**Background**
Some hospital patients can't be moved to the X-ray room. Wards and small clinics need a mobile X-ray unit that one person wheels to the bed, aims by hand and plugs into an ordinary socket. We expect to sell 200 a year.

**Goals**
- With the unit beside a bed 1.0 m wide, the beam reaches the bed's middle.
- The focus stands 1 m above a cassette on a bed 0.7 m high, and comes down to 0.7 m above the floor for views across the bed.
- The beam aims straight down, and level to the front and to both sides.
- Moving the head up or down takes 40 N at most, and it stays where it is let go. Parked, it resists a 100 N pull.
- A light shows the field, which covers 350 x 430 mm at 1 m.
- Tube voltage covers at least 50 to 90 kV.
- It carries two cassettes of 384 x 460 x 15 mm.

**Constraints**
- Doors are 800 mm clear. Whatever goes under the bed has 150 mm of height.
- When travelling, nothing stands above 1.4 m, so the operator sees ahead.
- Mass: 150 kg at most.
- It does not tip on a 5 degree slope with the head at any height, and can be locked in place.
- The push handle takes 500 N downward.
- Supply: earthed 230 V, 16 A socket.
- Total filtration: at least 2.5 mm of aluminium. Electrical safety to IEC 60601-1, radiation leakage to IEC 60601-1-3.
- Indoor use; storage at 0 to 50 C.
- Factory cost: 9,000 euros, with at most 25,000 euros of tooling.

We are a medical equipment maker with machining, sheet-metal, welding, painting, printing and electrical assembly shops. Suppliers near us do injection, rotational and vacuum moulding, die and sand casting, forging, extrusion, springs, plating, rubber, glass and circuit boards.

# The design

**1. What the bedside asks of the geometry**
The focus must travel from 0.7 to 1.7 m. At the top it must still stand 0.5 m ahead of the unit. The head comes to about 24 kg with its collimator. With yoke, bracket and half the arm, the arm's tip carries about 31 kg.

**2. A swinging arm instead of a mast**
A carriage on a fixed mast would need about 1.8 m of mast, against the 1.4 m sight line. An arm folds down for travel. A single arm would tip the head as it swings, so a thin link below it makes a parallelogram.
- The arm is 790 mm between pivots, the main pivot 1,100 mm up, the link 135 mm below. It swings from 35 degrees below level to 67 above.
- A 1.0 m arm would raise the tip's torque from 240 to 304 N m for reach that nobody asked for.
- At the top, arm and link close to 135 x cos 67 = 52.7 mm between axes. That leaves 24.7 mm for a finger and sets the upper limit, which must come down a little: ISO 13854 asks for 25 mm.

**3. Balancing 240 N m inside the column**
The torque is 31 kg x 9.81 x 0.79 m = 240 N m. A counterweight 0.3 m behind the pivot would weigh 82 kg. Even if it replaced the 30 kg of cabinet ballast, the unit would reach about 187 kg.

A steel compression spring does the work. A 75 mm lever behind the pivot draws up a rod, whose piston squeezes the spring against a fixed seat.
- Spring: 9.5 mm wire, 63 mm outside, about 12.2 N/mm, 2.4 to 3.8 kN over the travel. With the arm level it gives 3.3 kN x 73 mm = 242 N m; elsewhere it stays within about 6 N m.
- It is 830 mm long when free and would buckle, so it runs in a plastic guide tube. Spring and guide settle the column: 80 mm square tube with a 4 mm wall. They would not fit in the 40 mm arm.
- The pull rod's M10 thread sees 3.8 kN / 58 mm2 = 65 MPa.

**4. Staying put: drag, lock and latch**
Disc springs at the main pivot give an estimated 7 N m of drag, slightly more than the balance error. A knob at the tip squeezes two friction washers for an estimated 36 to 48 N m more. A 100 N pull on the parked head makes 79 N m, which friction alone doesn't hold, so an index plunger pins a second lever at the lowest position.

The head's tilt has only an estimated 4 N m of friction, which 100 N acting more than 40 mm off the axis overcomes. For parking, a 6 mm ball-lock pin goes through the far dial and the yoke into the trunnion. At other times it stands in the hand-switch holder.

**5. Low in front, wide behind**
The part under the bed is a tapered beam with a narrow crossbar on 75 mm castors; its top is 120 mm up. Behind the column, 125 mm castors stand 550 mm apart and give the sideways stability. Two 14.8 kg steel blocks sit over that rear track, and a 19 mm plate of about 9 kg closes the beam.

Each rear castor locks wheel and swivel together. A pedal turns a cam past an 8.5 mm crest on to a 7.5 mm flat, where it stays.

**6. Keeping 100 kV and the radiation in**
The socket gives 3.7 kVA, so we choose a 2.5 kW fixed-anode tube, the cheap kind, and accept longer exposures.
- Two transformers with doublers feed the tube about an earthed midpoint, 50 kV at each end, with 16 mm of insulation. A single-ended supply would need about 32 mm, and a lead pipe of 88 mm bore instead of 56.
- Lead goes round the tube, not the tank. Pipe and caps weigh about 1.05 kg; 2 mm of lead over the tank's outside would weigh 5 kg.
- The oil tank is sand-cast aluminium with 6 mm walls. Milling it from solid would start with a 24 kg block.
- A rubber bellows follows the oil's expansion. The gasket is squeezed from 2 to 1.6 mm, or 20%.
- The floor of a pocket in the base plate is the 2.5 mm filter.

The yoke rolls 170 degrees each way, and the head tilts from -15 to +105. A steel plate on the tank offsets the collimator, so that the centre of mass lies near both axes.

**7. One opening for light and X-rays**
Two pairs of lead-faced blades are driven by lever rings, so each pair stays centred. Lamp and focus both lie 85.7 mm from a 45 degree mirror. The blades open to 64 mm, 155 and 135 mm below the focus.

**8. What 200 a year allows**
- Frame, arm and column: sawn tube, laser-cut plate and a folded beam, welded. Pivot holes are reamed after welding, because heat moves them. All laser-cut edges, the sheet's too, are broken before painting, since sharp ones cut hands.
- Lower cabinet and collimator box: folded sheet, with holes clear of the bends.
- Console and head covers: vacuum-formed ABS. Injection moulds would take most of the tooling money. Forming asks for draft and round corners.
- End bracket and yoke block: milled aluminium, with inside corners that a cutter can reach.
- Yoke: flat bar, bent.
- Holders and lever knobs: printed, since no mould pays.

**Bought parts**
Castors, X-ray tube, transformers, doublers, inverter, capacitors, lead housing, bellows, bearings and bushes, index plunger, ball-lock pin, knob scales, switches, meter, lamps, conduit and fasteners.

**Order of assembly**
1. Break the laser-cut edges, then weld and paint base, column, arm and link.
2. Fit castors, brake springs, plungers and pedals.
3. Screw the spring seat into the column, pin arm, link and end bracket to it, and latch the arm at its lowest: the lock can't hold the spring's 3.8 kN x 52 mm = 198 N m while the head is off.
4. Load guide, spring, rod and piston from below under a press; fit the adjusting nut. Screw the column to the base.
5. Fit cabinet, ballast, chassis, console, cord plate and handle.
6. Fit roll clamp, spindle, scale ring and yoke.
7. Build tube and transformers on the base plate, close the tank, fill it under vacuum at 20 C, plug it, fit the balancing plate, covers and trunnions, and hang the head. The parking pin lines up the far dial while its screw is tightened.
8. Fit the collimator's hood, then its shutter stack, screwed together on the bench.
9. Set balance and drag, align the light and calibrate. The cables are laid along the way, each before the tank, cover or console closes over it.

**Check against the brief**
- Reach: met. At the top, where it is least, the beam is 654 mm ahead of the column and 568 mm ahead of the hand-switch holder.
- Focus height: met, 0.62 to 1.80 m with the beam down, and down to 0.68 m with it level to the front. A bed raised above 0.8 m loses the full 1 m distance; a taller column would cure that and cost sight line.
- Aim: met in all the directions asked. A full 180 degree roll is not possible.
- Hand force: (7 + 6) / 0.79 = 16 N along the arm's arc, or 27 N straight up with the focus at 1.7 m, plus bush friction. At the 67 degree stop it can reach 13 / (0.79 x cos 67) = 42 N, over the 40 N allowed: missed there. The lower buffer, which sets that stop, must catch the arm sooner; at 60 degrees it is 33 N. Bush friction is to be tested, as is staying put.
- Parked pull: met at arm and tilt, not shown for the roll. At the arm it puts 79 / 0.075 = 1.05 kN on a 12 mm pin. At the tilt axis, 100 N on the collimator's far corner, about 250 mm off, makes 25 N m. The parking pin, 15 mm off the axis, takes 25 / 0.015 = 1.7 kN, about 80 MPa in its hollow shank. The roll has only its friction clamp, which must hold 100 N x 0.22 m = 22 N m: work out its grip when tightened by hand, or add a pin.
- Field: about 413 x 474 mm between the blades, but its corners are in doubt. The 17 mm port rounds them to a 567 mm circle, which holds the 554 mm diagonal of 350 x 430 only while the focus is within 0.2 mm of the port's axis. Port and flange bore must be widened to suit the tube's tolerance.
- Light field: provided; alignment to be tested.
- Voltage: up to 100 kV by the bought units' ratings; the 50 kV end depends on the inverter and is to be tested.
- Cassettes: met; the bin is 403 mm wide and about 70 mm deep.
- Doors: met, 606 mm over trailing castors, about 660 with the conduit's loop at the head, and 759 with both castors swung outward.
- Under the bed: met, 120 mm. Travelling height: met, 1.24 m.
- Mass: met, 135 kg.
- Slope: about 14 degrees at worst, from an estimated centre of mass 0.68 m up and 0.17 m inside the tipping line; to be tested. Brakes: to be tested.
- Handle: met. Each side of the 19 x 3.5 mm tube carries 55 N m of bending and 77 N m of torsion, about 150 MPa in S355. With all 500 N at one corner it is 300 MPa at most, against a yield point of 355.
- Socket: met, 3 kVA in pulses.
- Filtration: met, 2.5 mm before counting glass and oil.
- Electrical safety and leakage: to be tested.
- Storage: to be tested. At 0 C the 4 litres shrink by about 60 ml, and the bellows can give 68. At the 60 C cut-out they swell by about 120 ml, which squeezes it from 45 to about 19 mm; its maker must say whether it can go so far.
- Cost and tooling: not costed; to be added up against 9,000 and 25,000 euros before release. The fixed-anode tube, formed covers and stock sections serve them.

Trade-offs, accepted except for the arm's missing catch and the anode's heat, which stay open:
- The parked head overhangs the base by about 270 mm.
- Inverter and lead housing are made to order, which adds lead time.
- There is no kV or mAs display. A printed ring round each knob gives every setting, without which the dose would be a guess: 50 to 100 kV in steps of 5, and 0.8 to 80 mAs, each 1.6 times the last. At a fixed 25 mA that takes 0.032 to 3.2 s.
- The arm has no safety catch; a broken spring stays stacked in its guide. A broken rod would drop the head on the patient, so a catch must grip the arm when the rod goes slack. That need is missed: how the slack trips the catch, what it grips and the blow it takes have to be worked out, then tried with a cut rod.
- The covers have only 1 to 1.2 degrees of draft.
- At the bought units' rating, a 3.5 s exposure every 210 s, the anode stem may reach an estimated 170 to 200 C. Above about 140 C mineral oil ages fast and can form gas, which weakens its insulation. The inverter therefore enforces a pause of 120 s for each second of exposure, or 384 s after the longest, 3.2 s, which halves the tube's mean heat from 42 to 21 W. Whether that keeps the stem below 140 C is still to be proved in a heat run, which may lengthen the pause.

The model that follows doesn't have the arm's catch, the earlier top stop or the wider port and flange bore; they must be made before release.

design.py (build123d, millimetres) builds the pieces and their assembly, and ends with product, the parts list, where each made piece names the folder of its shop programs. Its other words: bodies: what moves as one, the first standing still; joins: how the copies of a body hold; joints: a tree, each at 0 in the pose drawn; stops: copies that meet at the end of a range; loops: pins that close a linkage; followers: pushed along until they touch; rolls: how it runs on the floor; springs: their two ends; cables: drawn only; order: each copy with the way it comes from, and how far; show: about six seconds of the product at work; along: threaded on before the wire is fixed; carries: the load of its use; yearly: how many are made in a year; spec: the ratings, loads, sizes and flows of such a product. Part 1 of 5:

FILE: design.py
"""Mobile X-ray unit: a T-base on castors, a column with a spring-balanced parallelogram arm, and a swivelling tube head."""

import math

from build123d import *


X, Y, Z = Vector(1, 0, 0), Vector(0, 1, 0), Vector(0, 0, 1)
SIDES = (-1, 1)  # near, far
ON_FACE = (Align.CENTER, Align.CENTER, Align.MIN)
CUT = Mode.SUBTRACT


def sin(angle):
    return math.sin(math.radians(angle))


def cos(angle):
    return math.cos(math.radians(angle))


def tan(angle):
    return math.tan(math.radians(angle))


def polar(r, *angles):
    return [(r * cos(a), r * sin(a)) for a in angles]


def corners(x, y):
    return [(a * x, b * y) for a in SIDES for b in SIDES]


# Stock sheet and plate
GA18, GA16, GA13, GA12, GA11, GA10 = 1.21, 1.52, 2.28, 2.66, 3.04, 3.42
PL5, PL6, PL8, PL10, PL13, PL16, PL19 = 4.76, 6.35, 7.94, 9.53, 12.7, 15.88, 19.05
FIT = 0.05  # comes off a shaft that runs in a reamed hole
DOWEL_3, DOWEL_4, DOWEL_6, DOWEL_8 = 2.98, 3.98, 5.98, 7.98  # reamed under size to grip a dowel
SHELL, TRIM, COVER_GAP = 3, 8, 0.3  # formed covers: their wall, the rim that is trimmed off, and the room at rough faces

# Base
BASE_Z, BEAM_X, BEAM_L, BEAM_H, BEAM_W, BEAM_NOSE = 120, -740, 891, 40, (56, 98), 75
FRONT_BAR, FRONT_Y = (70, 230, 20), 80
GUARD_X, GUARD_SCREW_Y = 26, 40
CROSS, CROSS_WALL, CROSS_R, CROSS_X, CROSS_Z, CROSS_L, RISER_L = (70, 25), 4, 6, 116, 145, 594, 80
CROSS_TOP, REAR_Y = CROSS_Z + CROSS[1], 275
COUNTERWEIGHT, COUNTERWEIGHT_Y, COUNTERWEIGHT_SCREW_Y = (60, 196, 160), 100, (-20, 70)
FLOOR_SCREW_Y = [s * (COUNTERWEIGHT_Y + y) for s in SIDES for y in COUNTERWEIGHT_SCREW_Y]
SOCKET_WAY = 30  # a socket reaches the balance nut from under the beam
FOOT_BAR_D, FOOT_BAR_R, FOOT_BAR_Y, FOOT_BAR_DROP, FOOT_BAR_REACH = 16, 32, 150, 90, 134
FOOT_BAR = [(x, s * FOOT_BAR_Y, z) for s in SIDES for x, z in [(0, 0), (0, -FOOT_BAR_DROP), (FOOT_BAR_REACH, -FOOT_BAR_DROP)][::-s]]
FRONT_CASTOR = dict(wheel=75, tread=22, height=95, trail=32, head=46, stem=(10, 15), bore=0)
REAR_CASTOR = dict(wheel=125, tread=30, height=CROSS_Z, trail=42, head=56, stem=(20, 23), bore=12.4)

# Brake
POST_D, POST_BORE, POST_H, CAM_Z = 30, 24, 93, 60
CAM_D, CAM_OFF, CAM_ON, CAM_COLLAR, CAM_FLAT_L = 18, 4, 7.5, 3.5, 23  # flats from the axis, brake off and on
PLUNGER_D, PLUNGER_L, PLUNGER_NOSE, PLUNGER_COLLAR = 14, 23, 5, 3
SHOE, SHOE_Z, SHOE_ROD, SHOE_THREAD = (12, 34, 6.5), 115.5, 10, (172, 190)  # the castor's own brake cone and hexagon rod
CAM_L = CAM_COLLAR + POST_D + 0.4
BRAKE_SPRING = dict(wire=2.5, outer=21, active_coils=4, free_length=35)
BRAKE_SPRING_L = CAM_Z - CAM_OFF - PLUNGER_NOSE - PLUNGER_COLLAR - REAR_CASTOR["stem"][1]
PEDAL_L, PEDAL_W, PEDAL_TOP, PEDAL_LIP, PEDAL_HEEL, PEDAL_TILT = 204, 46, 35, 18, 22, 45
TREAD_WALL, TREAD_SKIRT, TREAD_RIBS, TREAD_ROOM = 3, 8, 5, (PEDAL_L + 1, PEDAL_W + 0.4)

# Column
COLUMN, COLUMN_WALL, COLUMN_R, COLUMN_TOP = 80, 4, 6, 1240
COLUMN_X, FOOT_Z = COLUMN / 2, BASE_Z + PL10
COLUMN_Z = FOOT_Z + PL8
FOOT_BOLTS = [(x, s * y) for x, y in ((-10, 28), (62, 54)) for s in SIDES]
PIVOT_X, PIVOT_Z, LINK_DROP = -12, 1100, 135
FORK_GAP, PIVOT_D, LINK_PIN_D = 50, 16, 10
FORK_W = FORK_GAP + 2 * PL10
PIVOT_PIN_L, LINK_PIN_L, PIN_TAPPED = FORK_W + 0.4, FORK_W - 0.4, 20
ARM_WINDOW, SERVICE_WINDOW = (1014, 1150), (1045, 1165)
CONDUIT_Z, HARNESS_Z, GROMMET_D, FITTING_HOLE, COLUMN_FITTING_H = 1190, 858, 24, 20.5, 22
COVER_Z, COVER, COVER_FLAT, COVER_WALL, COVER_DRAFT = 1106, (274, 80, 64), (98, 13), 2, 1
COVER_BAR, COVER_SCREW_Z, COVER_SCREW_X = 12, (1027, 1185), 7
COVER_BAR_L = COVER[1] - 2 * COVER_WALL - 2 * COVER_BAR * tan(COVER_DRAFT)
HANDLE_D, HANDLE_WALL, HANDLE_R, HANDLE_Y, HANDLE_L, HANDLE_SLOPE, HANDLE_SCREW_Z = 19, 3.5, 40, 260, 306, 8.5, 21
HANDLE = [(x, s * y, 0) for s in SIDES for x, y in [(0, FORK_W / 2 + PL6), (0, HANDLE_Y), (HANDLE_L, HANDLE_Y)][::-s]]
LUG_H, LUG_BEVEL = 60, 4  # the welds lie flush in the bevels

# Arm
ARM_L, ARM_ANGLE, ARM, ARM_WALL, ARM_R = 790, 42.5, 40, 3, 5
ARM_RANGE = (-35, 67)  # at the top, a finger's 25 mm stays between arm and link
HUB_D, FRICTION_D, FRICTION_T, BUSH_L = 44, 44, 2, 15
HUB_L = FORK_GAP - 2 * FRICTION_T
HUB_RECESS, DRAG_SCREW_Z = (32, 4.5), 12.5  # only the hub's rim rubs
DISC_T, DISC_H = 0.8, 1  # a disc spring's thickness, and its height as fitted
LINK_D, EYE_D, EYE_L = 16, 20, FORK_GAP - 0.6
PIVOT_CAP_H, LINK_CAP_H, LINK_CAP_SPIGOT = 10, 4, 0.8
CLIP_X, ARM_SCREW_X = (150, 600), ARM_L - 46
BRACKET_W, BRACKET_FRONT, BRACKET_WALL, BRACKET_TOP = 70, 40, 16, 60
BRACKET = [(-BRACKET_FRONT, BRACKET_TOP), (-BRACKET_FRONT, -55), (-20, -55), (-14, -155), (24, -155), (30, 10), (27, BRACKET_TOP)]
BRACKET_PLAY = 0.6  # the far cheek stands clear of its washer, which the lock bolt presses
BRACKET_SLOT, SLOT_Y = FORK_GAP + BRACKET_PLAY, BRACKET_PLAY / 2
BUFFER_D = 14
BUFFERS = [(a * cos(t) + s * (ARM + BUFFER_D) / 2 * sin(t), s * (ARM + BUFFER_D) / 2 * cos(t) - a * sin(t)) for t, a, s in zip(ARM_RANGE, (40, 70), (1, -1))]
LOCK_X, LOCK_Y, LOCK_Z, LOCK_ROD_L, LOCK_ROD_D, LOCK_KNOB_L = -30, 16, 39, 99, 8, 22
LOCK_ROD_THREADS, LOCK_SWING = (14, 10), 69.5
CLAMP_D, CLAMP_LUGS, CLAMP_SLIT, CLAMP_TAIL = 60, (-22, 7), (-4, 3.2), (40, 9.5)  # the roll lock's slit collar
CLAMP_HEAD, CLAMP_SHANK, SHIM_T, TAIL_SCREW_X = (14, 26), 30, 1, -28
KNOB_D, KNOB_H = 62, 26
LOCK_BOLT_SHANK, LOCK_BOLT_L = FORK_GAP + 8, FORK_GAP + 30
LOCK_HEAD_D, LOCK_HEAD_H, KEYWAY_R, KEYWAY = 40, (BRACKET_W - FORK_GAP) / 2, 17, 5.55
NEEDLES_T, RACE_T = 3, 1  # a needle thrust bearing: the cage with one washer, and the other washer
LATCH_BOSS, LATCH_PIN_D, LATCH_STROKE, LATCH_Y, LATCH_LEAD = (30, 22), 12, 10, 17.5, 6  # parks the arm at its lowest

# Balance set in the column
LEVER_R, LEVER_LAG, LEVER_EYE = 75, 11, 12
ROD_SPAN, ROD_D, CLEVIS_L, ROD_TAIL = 870, 9, 40, 36
PULL_ROD_L, PULL_ROD_THREADS = ROD_SPAN + ROD_TAIL - CLEVIS_L - 6, (70, 25)
SEAT_Z, SEAT_SCREW_Y, GUIDE_D, GUIDE_WALL = 825, 28, 69, 2
PISTON_H, ROCKER_Z, ROCKER_D, ROCKER_FLAT = 36, 14, 20, 8
BALANCE_SPRING = dict(wire=9.5, outer=63, active_coils=44.5, free_length=830)  # shot-peened; it balances the head within 6 N m
LEVER_TIP = Vector(PIVOT_X + LEVER_R * cos(ARM_ANGLE - LEVER_LAG), 0, PIVOT_Z - LEVER_R * sin(ARM_ANGLE - LEVER_LAG))
LATCH = Vector(PIVOT_X + LEVER_R * cos(ARM_RANGE[0] + LATCH_LEAD), HUB_L / 2, PIVOT_Z - LEVER_R * sin(ARM_RANGE[0] + LATCH_LEAD))
ROD_LEAN = math.degrees(math.asin((LEVER_TIP.X - COLUMN_X) / ROD_SPAN))
PISTON_Z = LEVER_TIP.Z - ROD_SPAN * cos(ROD_LEAN) - ROCKER_Z
BALANCE_SPRING_L = SEAT_Z - PISTON_Z - PISTON_H

# Cabinet
CAB_L, CAB_W, CAB_R, SEAM_Z, LAP, SKIRT_GAP = 259, 406, 10, 591, 15, 1.5
CAB_INSIDE = CAB_W - 2 * GA16
CAB_DRAFT = 1
SKIRT_H, SKIRT_BLEND, SKIRT_PROUD, PANEL_Z, PANEL_SLOPE = 20, 12, SHELL + SKIRT_GAP, 884, 8
PANEL = Plane((0, 0, PANEL_Z), x_dir=(cos(PANEL_SLOPE), 0, -sin(PANEL_SLOPE)), z_dir=(sin(PANEL_SLOPE), 0, cos(PANEL_SLOPE)))
BIN_LEAN, BIN_FOOT, BIN_TOP, PARTITION_X, DIVIDER = 16, (209, 125), 484, 148, (31, 160)
BIN_TOP_X = BIN_FOOT[0] + (BIN_TOP - BIN_FOOT[1]) * tan(BIN_LEAN)
RIM_W, RIM_T, RIM_KNEE_Z = 14, 3, 500
RIM_SECTION = [(-6, -8), (-0.85, -8), (-0.85, 0), (0.85, 0), (0.85, -8), (6, -8), (6, 4), (4, 6), (-4, 6), (-6, 4)]
VENT, VENT_STEP, VENTS, VENT_Y, VENT_X, VENT_Z = (50, 6), 14, 8, 120, 42, 400  # in the floor and behind the bin
SKIRT_SCREW_Y, SKIRT_SCREW_Z, SKIRT_SPACER_T = 130, 8, 1.2
GRIP, GRIP_AT, GRIP_DEPTH, GRIP_FLANGE = (98, 50), (131, 757), 20, 10
STRIP, STRIP_U, NOTCH = (50, 370), 138, (COLUMN + 2.5, COLUMN + 4)
METER_AT, READY_AT, XRAY_AT, MAINS_AT, SOCKET_AT = (STRIP_U, -120), (STRIP_U, 80), (38, -75), (192, -140), (182, 150)
POTS_AT, POT_KNOB, POT_SWING = [(192, 50), (192, -50)], (38, 20), 135
POT_SCALE = (56, 40, 0.3)  # a printed ring with ticks and figures, between the knob and the panel strip
PANEL_HOLES = [(METER_AT, 36), (READY_AT, 16), (XRAY_AT, 16), (SOCKET_AT, 16), *[(p, 10) for p in POTS_AT]]
ROCKER_HOLE, TICK_W, TICK_DEPTH = (17, 38), 1.2, 0.3
GLAND_AT, PARKING_AT = (-150, 645), (70, 680)
TIE, TIE_Z, TIE_SCREW_X, TIE_SCREW_H, TIE_EARTH = (COLUMN - 2 * GA16, 28), 550, (15, 65), 20, (COLUMN_X, 120)
HATCH, HATCH_Z, HATCH_LAP, HATCH_SCREWS, HATCH_BOSS = (300, 150), 730, 15, corners(157, 60), (12, 2.6, 8)
SOUND_AT, SOUND_HOLES = (-34, -4), [(0, 0), *polar(8, *range(0, 360, 60)), *polar(16, *range(0, 360, 30))]  # opposite the buzzer
CORD_PLATE, CORD_Z, SPOOL_D, SPOOL_WALL, SPOOL_L, SPOOL_STEP = (274, 200), 770, 110, 12, 45, 56
SPOOL_HOLES = polar((SPOOL_D - SPOOL_WALL) / 2, -30, 150)
CORD_SCREWS = [(s * SPOOL_STEP + up, y) for s in SIDES for up, y in SPOOL_HOLES]
HOLDER, HOLDER_X, HOLDER_Y, HOLDER_Z, HOLDER_SCREWS = (38, 32, 34), 26, 22, 859, [(s * 10, 27) for s in SIDES]

# Electrics on the chassis, each with its size, its place (y, z) and its turn
CHASSIS, CHASSIS_Z, CHASSIS_SCREWS = (350, 454), 563, [(s * 25, z) for z in (515, 765) for s in SIDES]
INVERTER, SUPPLY, CAPACITOR, BLEEDER, FILTER = (210, 160, 80), (130, 96, 36), (76, 76, 130), (66, 28, 26), (80, 56, 45)
INVERTER_AT, SUPPLY_AT, BLEEDER_AT, FILTER_AT = (0, 420, 0), (-110, 585, 90), (110, 740, 0), (-140, 700, 90)
CAPACITORS_AT, EARTH_AT = [(110, 560, 0), (110, 660, 0)], (60, 770)
CHASSIS_UNITS = [(INVERTER, INVERTER_AT), (SUPPLY, SUPPLY_AT), (BLEEDER, BLEEDER_AT), *[(CAPACITOR, p) for p in CAPACITORS_AT]]
COLUMN_EARTH = (65, 780)
BOARD, BOARD_AT, BOARD_HOLES, STANDOFF, TERMINAL_H = (110, 80), (-70, 718), corners(50, 35), 10, 11.7
STANDOFFS_AT = [(BOARD_AT[0] + x, BOARD_AT[1] + y) for x, y in BOARD_HOLES]
BOARD_TERMINALS = {"supply": (-34, -32), "hand switch": (-34, 32), "time": (-17, 32), "voltage": (0, 32), "x-ray lamp": (17, 32),
                   "ready lamp": (-17, -32), "expose": (0, -32), "set": (17, -32), "ready": (34, -32)}
UNIT_FOOT, UNIT_EAR, POLE_H, POLE_STEP = 2, 7, 5, 10
PANEL_DEPTH = 24

# Swivel and yoke
RING_D, RING_T, RING_SCREWS, RING_TICKS, RING_TICK_L, RING_STUD_Z = 100, 16, corners(27, 30), 24, 5, 7
SPINDLE_D, SPINDLE_HEAD, SPINDLE_SEAT, SPINDLE_SCREW_Z, ROLL_BUSH = 35, (52, 12), 14, 10, (39, 12)
SPINDLE_L = SPINDLE_SEAT + RING_T + NEEDLES_T + 2 * RACE_T
ROLL_RANGE, ROLL_PIN_R, ROLL_GROOVE = 170, 31, (6.35, 6)
BLOCK, BLOCK_SCREW_X = (84, 90, 20), 13
YOKE_H, YOKE_Y, YOKE_X, YOKE_R = 63, 122, 215, 20
YOKE = [(x, s * (YOKE_Y + PL10 / 2), 0) for s in SIDES for x in (-YOKE_H / 2 - 1, YOKE_X + PL10 / 2)[::-s]]
HANDGRIP_D, HANDGRIP_R, HANDGRIP_X, HANDGRIP_H = 14, 22, (50, 160), 46
HANDGRIP = [(HANDGRIP_X[0], 0, 0), (HANDGRIP_X[0], 0, HANDGRIP_H), (HANDGRIP_X[1], 0, HANDGRIP_H), (HANDGRIP_X[1], 0, 0)]
DIAL_D, DIAL_T, DIAL_TICKS, JOURNAL_D, JOURNAL_SEAT = 58, 9, (24, 20, 25), 16, 8
INDEX_D = 2  # the dots that the ticks are read against
JOURNAL_L = 2 * DISC_H + PL10 + FRICTION_T + JOURNAL_SEAT
TRUNNION_D, TRUNNION_SCREWS = 48, polar(16, -170, -90, -10)
TILT_RANGE, TILT_PIN_R, TILT_GROOVE = (-15, 105), 17, (6.35, 6.35)
TILT_PIN = polar(TILT_PIN_R, 90 - sum(TILT_RANGE) / 2)[0]
PARK_PIN, PARK_HOLE, PARK_WAY = (6, 35, 7), 6.2, 6.5  # a ball-lock pin (its grip, and its tip with the balls) holds the tilt for parking
PARK_R, PARK_ANGLE, PARK_SHOULDER, PARK_REST = 15, -50, 12, 8
PARK_AT = polar(PARK_R, PARK_ANGLE)[0]

# Head, from the tilt axis
HEAD, HEAD_X, HEAD_BOTTOM, HEAD_SEAM, HEAD_TOP, HEAD_R = (306, 222), 17, -71, 63, 136, 10
HEAD_DRAFT = 1.2
SEAM_GAP = 1.5  # each formed half seats on the tank, and their rims stay apart
UPPER_COVER_H = HEAD_TOP - HEAD_SEAM - SEAM_GAP
BEAM_AXIS_X = -32
FITTING_AT, BUMPERS_AT, RATING_PLATE, RATING_AT = (30, -41), [(s * 88, -6) for s in SIDES], (48, 112), (-60, 0)
ELBOW = (30, 18)  # the mouth of the conduit's fitting, along the wall and out from it
TAPE_BOX, TAPE_X = (42, 30, 36), 132
HEAD_SCREWS = [(-115, -58), (-115, 58), (TAPE_X, 0)]

# Inside the head
PLATE, PLATE_Z, WINDOW_D, FILTER_T = (278, 194), HEAD_BOTTOM + SHELL, 30, 2.5
GASKET, GASKET_W, GASKET_T, GROOVE_W, GROOVE_DEPTH = (245, 161, 9), 4, 2, 6.35, 1.6
DECK_Z, PLATE_TAPPED = PLATE_Z + PL13, 10.5
TANK, TANK_WALL, TANK_ROOF, TANK_DRAFT, TANK_FLANGE, TANK_PAD_W = (250, 166, 168), 6, 8, 1.5, 14, 52
TANK_SCREWS = [(x, s * 89) for x in (-126, -63, 0, 63, 126) for s in SIDES] + corners(131, 30)
PLUGS_AT, BELLOWS_AT, FEED_AT, THERMAL_AT = [(-85, 0), (85, 0)], (40, 0), (70, -45), (0, -45)
WEIGHT, WEIGHT_SCREWS, WEIGHT_NOTCH = (232, 148), [(-55, -45), (55, 45)], (-25, -28)
BOSS_D, BOSS_H, BELLOWS_D, BELLOWS_L, TANK_EARTH = 32, 16, 80, 49, (0, -90, TANK_PAD_W / 2)
SEAL_T, PLUG_FLATS, PLUG_L = 1.5, 19, 16
LEAD_T, PORT_D, VENT_SLOT = 2, 17, 7
PLUG_H = HEAD_TOP - SHELL - DECK_Z - TANK[2] - SEAL_T
TRUNNION_L = YOKE_Y - FRICTION_T - PLATE[1] / 2
TUBE_D, TUBE_X, TUBE_NECK, TUBE_ENDS = 40, (-68, 30), 24, (-80, 60)
INSULATION, CUP_SEAT, SPOUT_D, SPOUT_AT, SPOUT_H = 16, 12, 14, 10, 44  # 16 mm lie between each end of the tube, at 50 kV, and the lead
ANODE_PIN, ANODE_PIN_HOLE, ANODE_PIN_SEAT = (4, 16), 4.1, 7.5  # it keeps the target facing the port, and the shield shuts it in
OIL_WAY = (9.5, CUP_SEAT + 2)
SHIELD_D, SHIELD_BORE, SHIELD_X = TUBE_NECK + 2 * INSULATION, TUBE_D + 2, (TUBE_ENDS[0] - INSULATION, TUBE_ENDS[1] + INSULATION)
SHIELD_L, WRAP_D, CAP_D, CAP_LAP = SHIELD_X[1] - SHIELD_X[0], SHIELD_D + 2 * LEAD_T, SHIELD_D + 4 * LEAD_T, 22
FOCUS_Z = DECK_Z + CAP_D / 2
SADDLE, SADDLE_WALL, SADDLE_GAP, SADDLE_SCREW_Y = (106, 33, 12), 8, 0.3, 47
SADDLES_X = [x - s * (CAP_LAP + SADDLE[2] / 2) for s, x in zip(SIDES, SHIELD_X)]
SADDLE_SCREWS = [(x, s * SADDLE_SCREW_Y) for x in SADDLES_X for s in SIDES]
TRANSFORMER, DOUBLER, HEATER, TURRET = (76, 40, 110), (50, 36, 60), (40, 34, 50), (12, 25)
TRANSFORMERS_AT, DOUBLERS_AT, HEATER_AT = [(-10, s * 52, 0) for s in SIDES], [(93, s * 53, 90 + 90 * s) for s in SIDES], (104, 0, -90)
TANK_UNITS = [*[(TRANSFORMER, p) for p in TRANSFORMERS_AT], *[(DOUBLER, p) for p in DOUBLERS_AT], (HEATER, HEATER_AT)]
FLANGE_D, FLANGE_LIP, FLANGE_SCREWS, LEAD_HOLE, LEAD_GROOVE = 110, (140, 6), polar(35, 45, 135, 225, 315), (0, -47), (9.5, 5)

# Collimator, from the middle of its top
BOX, BOX_Z, BOX_R, BOX_MOUTH = (200, 180, 109), -83, 4, 104
LEAD_CLIP_Z, LEAD_CLIP_H = -22, 5.5  # on the near wall of the hood
BOX_INSIDE = BOX[1] - 2 * GA18 - 0.6
COLLAR_D, COLLAR_H, COLLAR_SCREWS, FELT_T, FELT_SET = 186, 11, corners(58, 58), 3, 2.4
FLANGE_H = PLATE_Z - BOX_Z - FIT
COLLAR_STEP = FIT + FLANGE_LIP[1] + FELT_SET
SWIVEL_RANGE, SWIVEL_PIN_R, SWIVEL_PAD_D, SWIVEL_PADS = 90, 60, 12, polar(62.5, *range(30, 360, 60))
RAIL, RAIL_Y, RAIL_HOLES_X = (190, 26, 11), 62, (41, 50)
RAIL_SECTION = [(0, -RAIL[2]), (RAIL[1], -RAIL[2]), (RAIL[1], 0), (5, 0), (5, -3), (0, -3)]
FACE_X, FACE_SCREWS, BUTTON_AT, BUTTON_HOLE = 97, [(88, s * 40) for s in SIDES], (-48, -44), (28, 13)
# Two tiers of blades, each pair moved by pins on a lever ring
TIER, TIER_DECK, TIER_GUIDE, TIER_BOLTS, APERTURE, PANE_T = 160, 15, 5, corners(73, 73), 84, 2
STACK_SCREWS = [(-s * 58, s * TIER_BOLTS[-1][1]) for s in SIDES]  # they hold lamp plate, tiers, floor and rails together as one unit
PANE_Z = GA18 - BOX[2]
TIER_Z = [PANE_Z + PANE_T + TIER_DECK + k * (TIER_DECK + TIER_GUIDE) for k in (0, 1)]

LAMP_PLATE_Z = TIER_Z[1] + TIER_GUIDE
PILLAR_L = -GA18 - LAMP_PLATE_Z - GA16
BLADE, BLADE_ROOM, CRANK_R, CRANK_RANGE, CRANK_ANGLE, LEVER_RING = (132, 44), 2.6, 60, (10, 45), 40, (148, 100)
RUNNER, GUIDE_X, GUIDE_PINS_Y, GUIDE_GROOVE = (14, 34), 59, (-28, 38), 3.2
RING_PAD_D, RING_PADS = 8, polar(68, 60, 180, 300)
LEAD_W, LEAD_ROOM = 82, BLADE_ROOM + LEAD_T + 0.5
LEVERS = [dict(turn=90, angle=3, length=124), dict(turn=0, angle=27, length=130)]
MIRROR_Z, MIRROR = -26, (76, 70, 1)
MIRROR_KNEE = MIRROR_Z - LAMP_PLATE_Z - GA16 - GA18 / 2 + (MIRROR[2] + GA18 / 2) / sin(45)
LAMP_X = MIRROR_Z + BOX_Z - FOCUS_Z  # the lamp lies as far from the mirror as the focus does
LAMP_SCREWS, MIRROR_STUDS = [(LAMP_X, s * 14) for s in SIDES], [(MIRROR_KNEE + 13, s * 25) for s in SIDES]
SETTING_SLOT = (7.4, 3.4)  # lamp and mirror shift 2 mm each way, to lay the light on the X-ray field


# ---- Features and stock shapes that many pieces share

def at(point, way=Z, x_dir=None):
    return Plane(Vector(point), x_dir=x_dir, z_dir=way).location


def level(points, z):
    return [(x, y, z) for x, y in points]


def holes(d, depth, points, into=-Z, sink=0, bore=None):
    """Holes that start at the points, with a 90 degree countersink or a counterbore (d, depth)."""
    with Locations(*[at(p, into) for p in points]):
        Cylinder(d / 2, depth, align=ON_FACE, mode=CUT)
        if sink:
            Cone(sink / 2, 0, sink / 2, align=ON_FACE, mode=CUT)
        if bore:
            Cylinder(bore[0] / 2, bore[1], align=ON_FACE, mode=CUT)


def turned(*profile, rounds=()):
    """A body about Z from its half section (r, z); rounds: (r, z, radius) for corners to be rounded."""
    with BuildPart() as body:
        with BuildSketch(Plane.XZ) as section:
            Polygon(*profile, align=None)
            for r, z, radius in rounds:
                fillet(section.vertices().sort_by_distance((r, z))[0], radius)
        revolve(axis=Axis.Z)
    return body.part


def sleeve(outer, bore, length):
    return turned((bore / 2, 0), (outer / 2, 0), (outer / 2, length), (bore / 2, length))


def slab(length, width, height, r=0, wall=0):
    """A plate, a bar or, with a wall, a box tube, standing on XY."""
    with BuildPart() as body:
        with BuildSketch():
            RectangleRounded(length, width, r) if r else Rectangle(length, width)
            if wall:
                RectangleRounded(length - 2 * wall, width - 2 * wall, r - wall, mode=CUT)
        extrude(amount=height)
    return body.part


def folded(middle, t, r, width, plane=Plane.XZ):
    """Sheet folded along the corners of its middle line, with inside radius r."""
    with BuildPart() as body:
        with BuildSketch(plane):
            with BuildLine():
                FilletPolyline(*middle, radius=r + t / 2)
            trace(line_width=t)
        extrude(amount=width / 2, both=True)
    return body.part


def bent(path, r, d, wall=0):
    """Rod or tube bent round the corners of a path."""
    with BuildPart() as body:
        with BuildLine() as line:
            FilletPolyline(*path, radius=r)
        with BuildSketch(Plane(path[0], z_dir=Vector(path[1]) - Vector(path[0]))):
            Circle(d / 2)
            if wall:
                Circle(d / 2 - wall, mode=CUT)
        sweep(path=line.wire())
    return body.part


def tub(length, width, height, r, draft, inset=0, cuts=()):
    """A drafted, rounded body with its rim on XY. Cuts slope its top; an inset gives the room inside, which runs on below the rim."""
    below = TRIM if inset else 0
    with BuildPart() as body:
        with BuildSketch(Plane.XY.offset(-below)):
            Rectangle(*[side - 2 * inset + 2 * below * tan(draft) for side in (length, width)])
        extrude(amount=below + height - inset, taper=draft)
        for plane in cuts:
            split(bisect_by=plane.offset(-inset), keep=Keep.BOTTOM)
        fillet([e for e in body.edges() if e.center().Z > 0.01 - below], r - inset)
    return body.part


def arc_slot(r, middle, half, width, pin):
    """A slot in which a pin travels half degrees each way from the middle angle."""
    half -= math.degrees((width - pin) / 2 / r)
    with BuildSketch() as slot:
        SlotArc(Edge.make_circle(r, start_angle=middle - half, end_angle=middle + half), width)
    return slot.sketch


def ticks(angles, r0, r1):
    with BuildSketch() as marks:
        with Locations(*[Rot(Z=a) * Pos((r0 + r1) / 2, 0) for a in angles]):
            SlotCenterToCenter(r1 - r0, TICK_W)
    return marks.sketch


def ears(size, place):
    """Where the two screws of a bought unit go."""
    return [(place[0] + x, place[1] + y) for x, y in polar(size[0] / 2 + UNIT_EAR, place[2], place[2] + 180)]


# ---- Base

def beam_plan(start, inset):
    first, last = (BEAM_W[0] + (BEAM_W[1] - BEAM_W[0]) * start / BEAM_L) / 2 - inset, BEAM_W[1] / 2 - inset
    return [(start, -first), (BEAM_L, -last), (BEAM_L, last), (start, first)]


def make_beam():
    with BuildPart() as beam:
        with BuildSketch():
            Polygon(*beam_plan(0, 0), align=None)
        extrude(amount=-BEAM_H)
        fillet(beam.edges().group_by(Axis.Z)[-1].sort_by(SortBy.LENGTH)[-2:], 2 * GA11)
        offset(amount=-GA11, openings=[beam.faces().sort_by(Axis.Z)[0], *beam.faces().filter_by(Axis.X)])
        with BuildSketch(Plane.XZ):
            Polygon((0, -FRONT_BAR[2]), (0, -BEAM_H), (BEAM_NOSE, -BEAM_H), align=None)
        extrude(amount=BEAM_W[1], both=True, mode=CUT)
        holes(SOCKET_WAY, GA11, [(COLUMN_X - BEAM_X, 0, 0)])
    return beam.part


def make_beam_plate():  # closes the beam underneath and ballasts it
    with BuildPart() as plate:
        with BuildSketch():
            Polygon(*beam_plan(BEAM_NOSE, GA11), align=None)
        extrude(amount=PL19)
        holes(SOCKET_WAY, PL19, [(COLUMN_X - BEAM_X, 0, PL19)])
    return plate.part


def make_front_bar():
    w, length, h = FRONT_BAR
    with BuildPart() as bar:
        with BuildSketch(Plane.XZ):
            RectangleRounded(w, h, 2)
        extrude(amount=length / 2, both=True)
        holes(FRONT_CASTOR["stem"][0], h, [(0, s * FRONT_Y, -h / 2) for s in SIDES], Z)
        holes(6, 16, [(-w / 2, s * GUARD_SCREW_Y, 0) for s in SIDES], X)
    return bar.part


def make_toe_guard():
    half, h = FRONT_BAR[1] / 2 - 2, FRONT_BAR[2]
    with BuildPart() as guard:
        with BuildSketch() as plan:
            Polygon((0, -half), (0, half), (-12, half - 4), (-GUARD_X, half - 32), (-GUARD_X, 32 - half), (-12, 4 - half), align=None)
            fillet(plan.vertices().filter_by(lambda v: v.X < 0), 12)
        extrude(amount=h)
        holes(6.6, GUARD_X, [(-GUARD_X, s * GUARD_SCREW_Y, h / 2) for s in SIDES], X, bore=(11, GUARD_X - 15))
    return guard.part


def cross_tube(length):
    return Rot(X=90) * Pos(0, CROSS[1] / 2, -length / 2) * slab(*CROSS, length, CROSS_R, CROSS_WALL)


def make_riser():
    with BuildPart() as riser:
        add(cross_tube(RISER_L))
    return riser.part


def make_cross_member():
    with BuildPart() as member:
        add(cross_tube(CROSS_L))
        holes(POST_D, CROSS[1], [(0, s * REAR_Y, 0) for s in SIDES], Z)
        holes(FOOT_BAR_D, CROSS[1], [(0, s * FOOT_BAR_Y, 0) for s in SIDES], Z)
        holes(6.6, CROSS[1], [(0, y, 0) for y in FLOOR_SCREW_Y], Z, bore=(11, CROSS_WALL))
    return member.part


def make_counterweight():  # it offsets the head, over the wide rear track
    with BuildPart() as weight:
        add(slab(*COUNTERWEIGHT))
        holes(6, 20, [(0, y, 0) for y in COUNTERWEIGHT_SCREW_Y], Z)
    return weight.part


def make_end_cap():
    with BuildPart() as cap:
        add(slab(*CROSS, GA11, CROSS_R))
    return cap.part


def make_foot_bar():
    with BuildPart() as bar:
        add(bent(FOOT_BAR, FOOT_BAR_R, FOOT_BAR_D))
    return bar.part


def foot_plan():
    with BuildSketch() as plan:
        Polygon(*[(x, s * y) for s in SIDES for x, y in [(-22, 45), (44, 45), (44, 66), (COLUMN, 66)][::-s]], align=None)
        fillet(plan.vertices(), 5)
    return plan.sketch


def make_column_pad():
    with BuildPart() as pad:
        extrude(foot_plan(), PL10)
        holes(8, PL10, level(FOOT_BOLTS, PL10))
        holes(SOCKET_WAY, PL10, [(COLUMN_X, 0, PL10)])
    return pad.part


# ---- Brake

def make_brake_post():
    stem, floor = REAR_CASTOR["stem"]
    r, bore = POST_D / 2 - FIT, POST_BORE / 2
    with BuildPart() as post:
        add(turned((stem / 2, 0), (r, 0), (r, POST_H - 1), (r - 1, POST_H), (bore, POST_H), (bore, floor), (stem / 2, floor)))
        holes(CAM_D, POST_D, [(0, -POST_D / 2, CAM_Z)], Y)
    return post.part


def make_brake_cam():
    """Its deep flat lets the plunger up; a quarter turn brings a shallow flat past the crest, where it stays."""
    r, end = CAM_D / 2 - 2 * FIT, CAM_L
    with BuildPart() as cam:
        add(turned((0, -GA11), (r, -GA11), (r, 0), (r + 3, 0), (r + 3, CAM_COLLAR - 0.2), (r, CAM_COLLAR - 0.2), (r, end), (0, end)))
        with BuildSketch(Plane.XY.offset(end)):
            Circle(CAM_D)
            with Locations((0, CAM_D / 2 - CAM_OFF)):
                Rectangle(2 * CAM_ON, CAM_D, mode=CUT)
        extrude(amount=-CAM_FLAT_L, mode=CUT)
        holes(5, 14, [(0, 0, end)])
    return cam.part


def make_plunger():
    """It screws on to the castor's brake rod, which sets the bite as the tyre wears."""
    r, collar = PLUNGER_D / 2, -PLUNGER_NOSE - PLUNGER_COLLAR
    with BuildPart() as plunger:
        add(turned((0, -PLUNGER_L), (r - 1, -PLUNGER_L), (r, 1 - PLUNGER_L), (r, collar), (11, collar), (11, -PLUNGER_NOSE), (r, -PLUNGER_NOSE), (r, 0), (0, 0)))
        holes(8, PLUNGER_L - 3, [(0, 0, -PLUNGER_L)], Z)
    return plunger.part


def make_pedal():
    """The two slanted edges of its web land on the cross member and end the swing."""
    reach, top = (CAM_Z - CROSS[1]) / sin(PEDAL_TILT), PEDAL_TOP - GA11 / 2
    half = [(reach - PEDAL_HEEL, -PEDAL_HEEL), (reach + PEDAL_TOP - PEDAL_LIP, PEDAL_TOP - PEDAL_LIP), (PEDAL_L / 2, PEDAL_TOP - PEDAL_LIP), (PEDAL_L / 2, PEDAL_TOP)]
    with BuildPart() as pedal:
        add(folded([(GA11 / 2, -PEDAL_HEEL), (GA11 / 2, top), (PEDAL_W, top)], GA11, GA11, PEDAL_L, Plane.YZ))
        with BuildSketch(Plane.XZ):
            Polygon(*half, *[(-x, z) for x, z in half[::-1]], align=None)
        extrude(amount=PEDAL_W, both=True, mode=Mode.INTERSECT)
        holes(CAM_D, GA11, [(0, 0, 0)], Y)
    return pedal.part


def make_tread():
    length, width = PEDAL_L + 2 * TREAD_WALL + 1, PEDAL_W + 2 * TREAD_WALL
    with BuildPart() as tread:
        with Locations((0, 0, -TREAD_SKIRT)):
            add(slab(length, width, TREAD_SKIRT + TREAD_WALL, 7))
            fillet(tread.edges().group_by(Axis.Z)[-1], 2)
            add(slab(*TREAD_ROOM, TREAD_SKIRT, 1), mode=CUT)
        with BuildSketch(Plane.XY.offset(TREAD_WALL)):
            with GridLocations(0, 9, 1, TREAD_RIBS):
                SlotOverall(PEDAL_L - 4, 5)
        extrude(amount=2.5, taper=15)
    return tread.part


# ---- Column

def make_column():
    z = lambda height: height - COLUMN_Z
    half = COLUMN / 2
    with BuildPart() as column:
        add(slab(COLUMN, COLUMN, z(COLUMN_TOP), COLUMN_R, COLUMN_WALL))
        for s, (low, high) in zip(SIDES, (ARM_WINDOW, SERVICE_WINDOW)):
            with BuildSketch(Plane((s * half, 0, z((low + high) / 2)), x_dir=Z, z_dir=s * X)):
                RectangleRounded(high - low, FORK_GAP + 0.4, 6)
            extrude(amount=-COLUMN_WALL, mode=CUT)
        holes(FITTING_HOLE, COLUMN_WALL, [(0, half, z(CONDUIT_Z))], -Y)
        holes(GROMMET_D, COLUMN_WALL, [(0, half, z(HARNESS_Z))], -Y)
        holes(LATCH_BOSS[0], COLUMN_WALL, [(LATCH.X - half, half, z(LATCH.Z))], -Y)
        holes(6.6, COLUMN, [(half, s * SEAT_SCREW_Y, z(SEAT_Z + PL16 / 2)) for s in SIDES], -X)
        holes(4, COLUMN_WALL, [(-half, y, z(CORD_Z + up)) for up, y in CORD_SCREWS], X)
        holes(4, COLUMN_WALL, [(half, y, z(height)) for y, height in CHASSIS_SCREWS], -X)
        holes(4, COLUMN_WALL, [(COLUMN_EARTH[0] - half, half, z(COLUMN_EARTH[1]))], -Y)
        for s in SIDES:
            holes(4, COLUMN_WALL, [(x - half, s * half, z(TIE_Z)) for x in TIE_SCREW_X], -s * Y)
    return column.part


def make_column_foot():
    with BuildPart() as foot:
        with BuildSketch():
            add(foot_plan())
            with Locations((COLUMN_WALL + COLUMN, 0)):
                RectangleRounded(2 * COLUMN, COLUMN - 2 * COLUMN_WALL, COLUMN_WALL, mode=CUT)
        extrude(amount=PL8)
        holes(9, PL8, level(FOOT_BOLTS, PL8))
    return foot.part


def make_column_cap():
    with BuildPart() as cap:
        add(slab(COLUMN, COLUMN, GA11, COLUMN_R))
    return cap.part


def make_cheek():
    with BuildPart() as cheek:
        with BuildSketch() as plan:
            Polygon((-PIVOT_X, -85), (-PIVOT_X, 85), (-PIVOT_X - 2, 85), (-26, 0), (-PIVOT_X - 2, -85), align=None)
            fillet(plan.vertices().sort_by(Axis.X)[0], 22)
        extrude(amount=PL10 / 2, both=True)
        holes(PIVOT_D, PL10, [(0, 0, PL10 / 2)])
        holes(5, PL10, [(0, s * DRAG_SCREW_Z, PL10 / 2) for s in SIDES])
    return cheek.part


def make_pressure_ring():  # two set screws press it on the disc springs once the arm is in
    with BuildPart() as ring:
        add(sleeve(HUB_RECESS[0] - 0.6, PIVOT_D + 0.4, GA10))
    return ring.part


def make_latch_boss():
    with BuildPart() as boss:
        add(sleeve(LATCH_BOSS[0] - 2 * FIT, 20, LATCH_BOSS[1]))
    return boss.part


def lug_blank():
    with BuildPart() as lug:
        with BuildSketch() as plan:
            Rectangle(-2 * PIVOT_X, LUG_H)
            fillet(plan.vertices().group_by(Axis.X)[0], 4)
        extrude(amount=PL10 / 2, both=True)
    return lug.part


def make_link_lug():
    with BuildPart() as lug:
        add(lug_blank())
        chamfer(lug.edges().filter_by(Axis.Y).group_by(Axis.X)[-1], LUG_BEVEL)
        holes(LINK_PIN_D, PL10, [(0, 0, PL10 / 2)])
        holes(8, PL10, [(0, s * HANDLE_SCREW_Z, PL10 / 2) for s in SIDES])
        holes(4, -PIVOT_X, [(PIVOT_X, 0, 0)], X)
    return lug.part


def make_cover_bar():
    with BuildPart() as bar:
        add(slab(COVER_BAR, COVER_BAR, COVER_BAR_L))
        for z, way in ((0, Z), (COVER_BAR_L, -Z)):
            holes(4, 12, [(COVER_SCREW_X - COVER_BAR / 2, 0, z)], way)
    return bar.part


def lever_cover_body(inset):
    (length, _, h), (flat, lip) = COVER, COVER_FLAT
    slopes = [Plane((s * flat / 2, 0, h), z_dir=(s * (h - lip), 0, (length - flat) / 2)) for s in SIDES]
    return tub(*COVER, 5, COVER_DRAFT, inset, slopes)


def make_lever_cover():
    with BuildPart() as cover:
        add(lever_cover_body(0))
        add(lever_cover_body(COVER_WALL), mode=CUT)
        holes(4.5, COVER[1], [(z - COVER_Z, COVER[1] / 2, COVER_SCREW_X - COVER_GAP) for z in COVER_SCREW_Z], -Y)
    return cover.part


def make_handle():
    with BuildPart() as handle:
        add(bent(HANDLE, HANDLE_R, HANDLE_D, HANDLE_WALL))
    return handle.part


def make_handle_plate():
    with BuildPart() as plate:
        add(slab(-2 * PIVOT_X - 1, LUG_H - 2, PL6, 3))
        holes(8.5, PL6, [(0, s * HANDLE_SCREW_Z, PL6) for s in SIDES])
    return plate.part


# ---- Balance set

def make_spring_seat():
    side = COLUMN - 2 * COLUMN_WALL - 1.6
    with BuildPart() as seat:
        add(slab(side, side, PL16, 4))
        holes(16, PL16, level(polar(side / 2 + 5, 0, 90, 180, 270), PL16))  # these notches pass the tube's seam
        holes(BALANCE_SPRING["outer"] - 2 * BALANCE_SPRING["wire"], PL16, [(0, 0, PL16)])
        for s in SIDES:
            holes(6, 19, [(s * side / 2, k * SEAT_SCREW_Y, PL16 / 2) for k in SIDES], -s * X)
    return seat.part


def make_spring_guide():
    with BuildPart() as guide:
        add(sleeve(GUIDE_D, GUIDE_D - 2 * GUIDE_WALL, SEAT_Z - FOOT_Z - 0.2))
    return guide.part


def make_piston():
    r = GUIDE_D / 2 - GUIDE_WALL - 0.25
    with BuildPart() as piston:
        add(turned((12.5, 0), (r - 1, 0), (r, 1), (r, PISTON_H - 1), (r - 1, PISTON_H), (12.5, PISTON_H)))
        holes(ROCKER_D, 2 * r, [(0, -r, ROCKER_Z)], Y)
    return piston.part


def make_rocker():
    r = ROCKER_D / 2 - FIT
    with BuildPart() as rocker:
        add(turned((0, -20), (r - 1, -20), (r, -19), (r, 19), (r - 1, 20), (0, 20)))
        with Locations(*[(0, s * (ROCKER_FLAT + 5), 0) for s in SIDES]):
            Box(ROCKER_D, 10, 20, mode=CUT)
        holes(11, ROCKER_D, [(0, -ROCKER_D / 2, 0)], Y)
    return rocker.part


def stud(d, length, thread, ends):
    """Wire with a thread rolled on each end."""
    r, R, top = d / 2, thread / 2, length - ends[1]
    return turned((0, 0), (R, 0), (R, ends[0]), (r, ends[0]), (r, top), (R, top), (R, length), (0, length))


def make_pull_rod():
    with BuildPart() as rod:
        add(stud(ROD_D, PULL_ROD_L, 10, PULL_ROD_THREADS))
    return rod.part


def make_balance_spring():
    return sleeve(BALANCE_SPRING["outer"], BALANCE_SPRING["outer"] - 2 * BALANCE_SPRING["wire"], BALANCE_SPRING_L)


def make_brake_spring():
    return sleeve(BRAKE_SPRING["outer"], BRAKE_SPRING["outer"] - 2 * BRAKE_SPRING["wire"], BRAKE_SPRING_L)


def make_lever():  # one takes the pull rod, the other the parking latch
    with BuildPart() as lever:
        with BuildSketch():
            Polygon((0, -21), (LEVER_R, -12), (LEVER_R, 12), (0, 21), align=None)
            with Locations((LEVER_R, 0)):
                Circle(12)
            Circle(HUB_D / 2, mode=CUT)
        extrude(amount=PL10 / 2, both=True)
        holes(LEVER_EYE, PL10, [(LEVER_R, 0, PL10 / 2)])
    return lever.part

# ---- Arm

def make_arm():
    with BuildPart() as arm:
        with Locations(at((-12, 0, 0), -X)):
            add(slab(ARM, ARM, ARM_L - 24, ARM_R, ARM_WALL))
        holes(HUB_D, ARM, [(x, ARM / 2, 0) for x in (0, -ARM_L)], -Y)
        holes(3, ARM_WALL, [(-x, ARM / 2, 0) for x in CLIP_X], -Y)
        holes(6, ARM_WALL, [(-ARM_SCREW_X, -ARM / 2, 0)], Y)
    return arm.part


def make_arm_hub():
    with BuildPart() as hub:
        add(sleeve(HUB_D, PIVOT_D + 2, HUB_L))
        holes(*HUB_RECESS, [(0, 0, 0)], Z)
        holes(*HUB_RECESS, [(0, 0, HUB_L)])
    return hub.part


def make_link():
    with BuildPart() as link:
        with Locations(at((-6.5, 0, 0), -X)):
            add(sleeve(LINK_D, LINK_D - 4, ARM_L - 13))
        holes(EYE_D, LINK_D, [(x, LINK_D / 2, 0) for x in (0, -ARM_L)], -Y)
    return link.part


def make_link_eye():
    with BuildPart() as eye:
        add(sleeve(EYE_D, LINK_PIN_D + 2, EYE_L))
    return eye.part


def pin(d, length, screw):
    r = (d - FIT) / 2
    with BuildPart() as body:
        add(turned((0, 0), (r - 0.5, 0), (r, 0.5), (r, length - 0.5), (r - 0.5, length), (0, length)))
        holes(screw, PIN_TAPPED, [(0, 0, 0)], Z)
        holes(screw, PIN_TAPPED, [(0, 0, length)])
    return body.part

def make_pivot_pin():
    return pin(PIVOT_D, PIVOT_PIN_L, 6)


def make_link_pin():
    return pin(LINK_PIN_D, LINK_PIN_L, 5)


def make_pivot_cap():
    with BuildPart() as cap:
        add(turned((0, 0), (11, 0), (11, 6), (21, 6), (21, PIVOT_CAP_H), (0, PIVOT_CAP_H), rounds=[(21, PIVOT_CAP_H, 2)]))
        holes(6.6, PIVOT_CAP_H, [(0, 0, PIVOT_CAP_H)], sink=13.5)
    return cap.part


def make_link_cap():
    """Its spigot seats on the pin's end, so that the screw does not pinch the bracket."""
    r, h = LINK_PIN_D / 2 - 0.3, LINK_CAP_SPIGOT + LINK_CAP_H
    with BuildPart() as cap:
        add(turned((0, 0), (r, 0), (r, LINK_CAP_SPIGOT), (12, LINK_CAP_SPIGOT), (12, h), (0, h), rounds=[(12, h, 1.5)]))
        holes(5.5, h, [(0, 0, h)], sink=11.3)
    return cap.part


def make_friction_washer():
    with BuildPart() as washer:
        add(sleeve(FRICTION_D, PIVOT_D + 0.4, FRICTION_T))
    return washer.part


def make_end_bracket():
    half = BRACKET_W / 2
    with BuildPart() as bracket:
        with BuildSketch(Plane.XZ) as side:
            Polygon(*BRACKET, align=None)
            for corner, r in zip(BRACKET, (2, 2, 10, 6, 6, 60, 6)):
                fillet(side.vertices().sort_by_distance(corner)[0], r)
        extrude(amount=half, both=True)
        with Locations((BRACKET_WALL - BRACKET_FRONT, SLOT_Y, 0)):
            Box(BRACKET_W, BRACKET_SLOT, 400, align=(Align.MIN, Align.CENTER, Align.CENTER), mode=CUT)
        holes(PIVOT_D, BRACKET_W, [(0, half, 0)], -Y, bore=(LOCK_HEAD_D, LOCK_HEAD_H))
        holes(5, half, [(half, half - LOCK_HEAD_H / 2, 0)], -X)
        holes(LINK_PIN_D, BRACKET_W, [(0, half, -LINK_DROP)], -Y)
        holes(DOWEL_8, BRACKET_W, [(x, half, z) for x, z in BUFFERS], -Y)
        with BuildSketch(Plane.YZ.offset(-BRACKET_FRONT)):  # room for the roll clamp, its lugs and its tail
            Circle(CLAMP_D / 2 + 1)
            with Locations((SLOT_Y, 0)):
                Rectangle(BRACKET_SLOT, BRACKET_TOP, align=(Align.CENTER, Align.MIN))
            SlotCenterPoint((0, 0), (0, -CLAMP_TAIL[0]), CLAMP_TAIL[1])
        extrude(amount=BRACKET_WALL + 1, mode=CUT)
        holes(5, BRACKET_WALL, [(-BRACKET_FRONT, y, z) for z, y in RING_SCREWS], X)
        holes(CLAMP_HEAD[0], half, [(LOCK_X, half, LOCK_Z)], -Y)
        holes(4, half, [(TAIL_SCREW_X, -half, -CLAMP_TAIL[0])], Y, bore=(4.5, 20))
    return bracket.part


def clamp_blank(bore, bridge=0):
    (near, far), (slit, gap), (tail, width) = CLAMP_LUGS, CLAMP_SLIT, CLAMP_TAIL
    with BuildPart() as blank:
        with BuildSketch():
            Circle(CLAMP_D / 2)
            Polygon((near, 0), (far, 0), (far, LOCK_Z + 8), (near, LOCK_Z + 8), align=None)
            SlotCenterPoint((0, 0), (0, -tail), width - 0.6)
            Circle(bore / 2, mode=CUT)
            with Locations((slit, LOCK_Z + 8 - bridge)):
                Rectangle(gap, LOCK_Z, align=(Align.CENTER, Align.MAX), mode=CUT)
        extrude(amount=PL13 / 2, both=True)
    return blank.part


def make_roll_clamp():
    """A slit collar on the spindle's head; its tail stands in the bracket."""
    (near, far), slit = CLAMP_LUGS, CLAMP_SLIT[0]
    with BuildPart() as clamp:
        add(clamp_blank(SPINDLE_HEAD[0]))
        holes(8, slit - near, [(near, LOCK_Z, 0)], X)
        holes(8.5, far - slit, [(far, LOCK_Z, 0)], -X)
    return clamp.part


def make_clamp_screw():
    """The lock rod is its lever, and the shim under its head is chosen so that the rod stands upright when tight."""
    r, h, end = CLAMP_HEAD[0] / 2 - 0.1, CLAMP_HEAD[1], -CLAMP_SHANK
    with BuildPart() as body:
        add(turned((0, end), (3.2, end), (4, end + 0.8), (4, -3.15), (3.1, -3.15), (3.1, 0), (r, 0), (r, h - 1), (r - 1, h), (0, h)))
        holes(8, 2 * r, [(r, 0, LOCK_Y - CLAMP_LUGS[1] - SHIM_T)], -X)
    return body.part


def make_buffer():
    with BuildPart() as buffer:
        add(sleeve(BUFFER_D, 8, BRACKET_SLOT - 1))
    return buffer.part


def make_lock_bolt():
    """Its keyed head slides in the far cheek, so the knob squeezes washers and hub against the near cheek whatever their thickness."""
    head, h, r, shank, end = LOCK_HEAD_D / 2 - FIT, LOCK_HEAD_H, (PIVOT_D - FIT) / 2, LOCK_BOLT_SHANK, LOCK_BOLT_L
    with BuildPart() as bolt:
        add(turned((0, -h), (head - 1, -h), (head, 1 - h), (head, 0), (r, 0), (r, shank), (3.9, shank), (3.9, shank + 4),
                   (5, shank + 4), (5, end - 1), (4, end), (0, end)))
        with BuildSketch(Plane((KEYWAY_R, 0, -h), x_dir=Z, z_dir=X)):  # open outward for the washers' wear; its closed end keeps the bolt in
            SlotCenterToCenter(h, KEYWAY)
        extrude(amount=head, mode=CUT)
    return bolt.part


def make_lock_knob():
    r = KNOB_D / 2
    with BuildPart() as knob:
        add(turned((0, 0), (12, 0), (12, 6), (r, 10), (r, KNOB_H), (0, KNOB_H), rounds=[(r, KNOB_H, 5), (r, 10, 2)]))
        holes(10, KNOB_H - 3, [(0, 0, 0)], Z)
    return knob.part


def make_lock_rod():
    with BuildPart() as rod:
        Cylinder(LOCK_ROD_D / 2, LOCK_ROD_L, align=ON_FACE)
    return rod.part


def make_rod_knob():
    with BuildPart() as knob:
        add(turned((0, 0), (5.5, 0), (6.5, 14), (6.5, LOCK_KNOB_L), (0, LOCK_KNOB_L), rounds=[(6.5, LOCK_KNOB_L, 3)]))
        holes(8, 15, [(0, 0, 0)], Z)
    return knob.part


# ---- Swivel and yoke

def make_scale_ring():
    r = RING_D / 2
    with BuildPart() as ring:
        add(sleeve(RING_D, ROLL_BUSH[0], RING_T))
        holes(SPINDLE_HEAD[0] + 0.2, NEEDLES_T, [(0, 0, RING_T)])
        holes(4, 12, [(-r, 0, RING_STUD_Z)], X)
        holes(5.5, RING_T, level(RING_SCREWS, RING_T), bore=(9.5, 6))
        extrude(Pos(Z=RING_T) * arc_slot(ROLL_PIN_R, 0, ROLL_RANGE, ROLL_GROOVE[0], 6), -ROLL_GROOVE[1], mode=CUT)
        holes(TICK_W, RING_TICK_L, level(polar(r, *range(0, 360, 360 // RING_TICKS)), RING_T))
    return ring.part


def make_spindle():
    """A needle thrust bearing on each face of the scale ring takes the head's overhang."""
    r, head, h = (SPINDLE_D - FIT) / 2, SPINDLE_HEAD[0] - FIT, SPINDLE_HEAD[1]
    with BuildPart() as spindle:
        add(turned((0, 0), (r - 1, 0), (r, 1), (r, SPINDLE_L), (head / 2, SPINDLE_L), (head / 2, SPINDLE_L + h), (0, SPINDLE_L + h)))
        holes(8, 27, [(s * SPINDLE_SCREW_Z, 0, 0) for s in SIDES], Z)
    return spindle.part


def make_yoke_block():
    _, w, t = BLOCK
    with BuildPart() as block:
        add(slab(*BLOCK, 8))
        holes(SPINDLE_D, SPINDLE_SEAT, [(0, 0, t)])
        holes(9, t, [(s * SPINDLE_SCREW_Z, 0, t) for s in SIDES])
        holes(DOWEL_6, t, [(ROLL_PIN_R, 0, t)])
        holes(8, w / 2, [(0, w / 2, BLOCK_SCREW_X)], -Y)
        holes(INDEX_D, 1.5, [(BLOCK[0] / 2, 0, t - 4)], -X)
    return block.part


def make_yoke():
    outer = YOKE_Y + PL10
    with BuildPart() as yoke:
        add(folded(YOKE, PL10, YOKE_R, YOKE_H, Plane.XY))
        with BuildSketch(Plane.XZ):
            Rectangle(YOKE_H, YOKE_H, align=(Align.MAX, Align.CENTER))
            Circle(YOKE_H / 2, mode=CUT)
        extrude(amount=outer, both=True, mode=CUT)
        holes(JOURNAL_D, 2 * outer, [(0, outer, 0)], -Y)
        holes(6, 2 * outer, [(TILT_PIN[0], outer, TILT_PIN[1])], -Y)
        holes(PARK_HOLE, PL10, [(-PARK_AT[0], outer, PARK_AT[1])], -Y)  # on the far side, clear of the disc springs
        holes(6.6, 2 * outer, [(k, outer, 0) for k in HANDGRIP_X], -Y)
        holes(9, PL10, [(YOKE_X, 0, s * SPINDLE_SCREW_Z) for s in SIDES], X, sink=18)
        holes(INDEX_D, 1.5, [(0, s * (YOKE_Y + PL10 / 2), YOKE_H / 2) for s in SIDES])
    return yoke.part
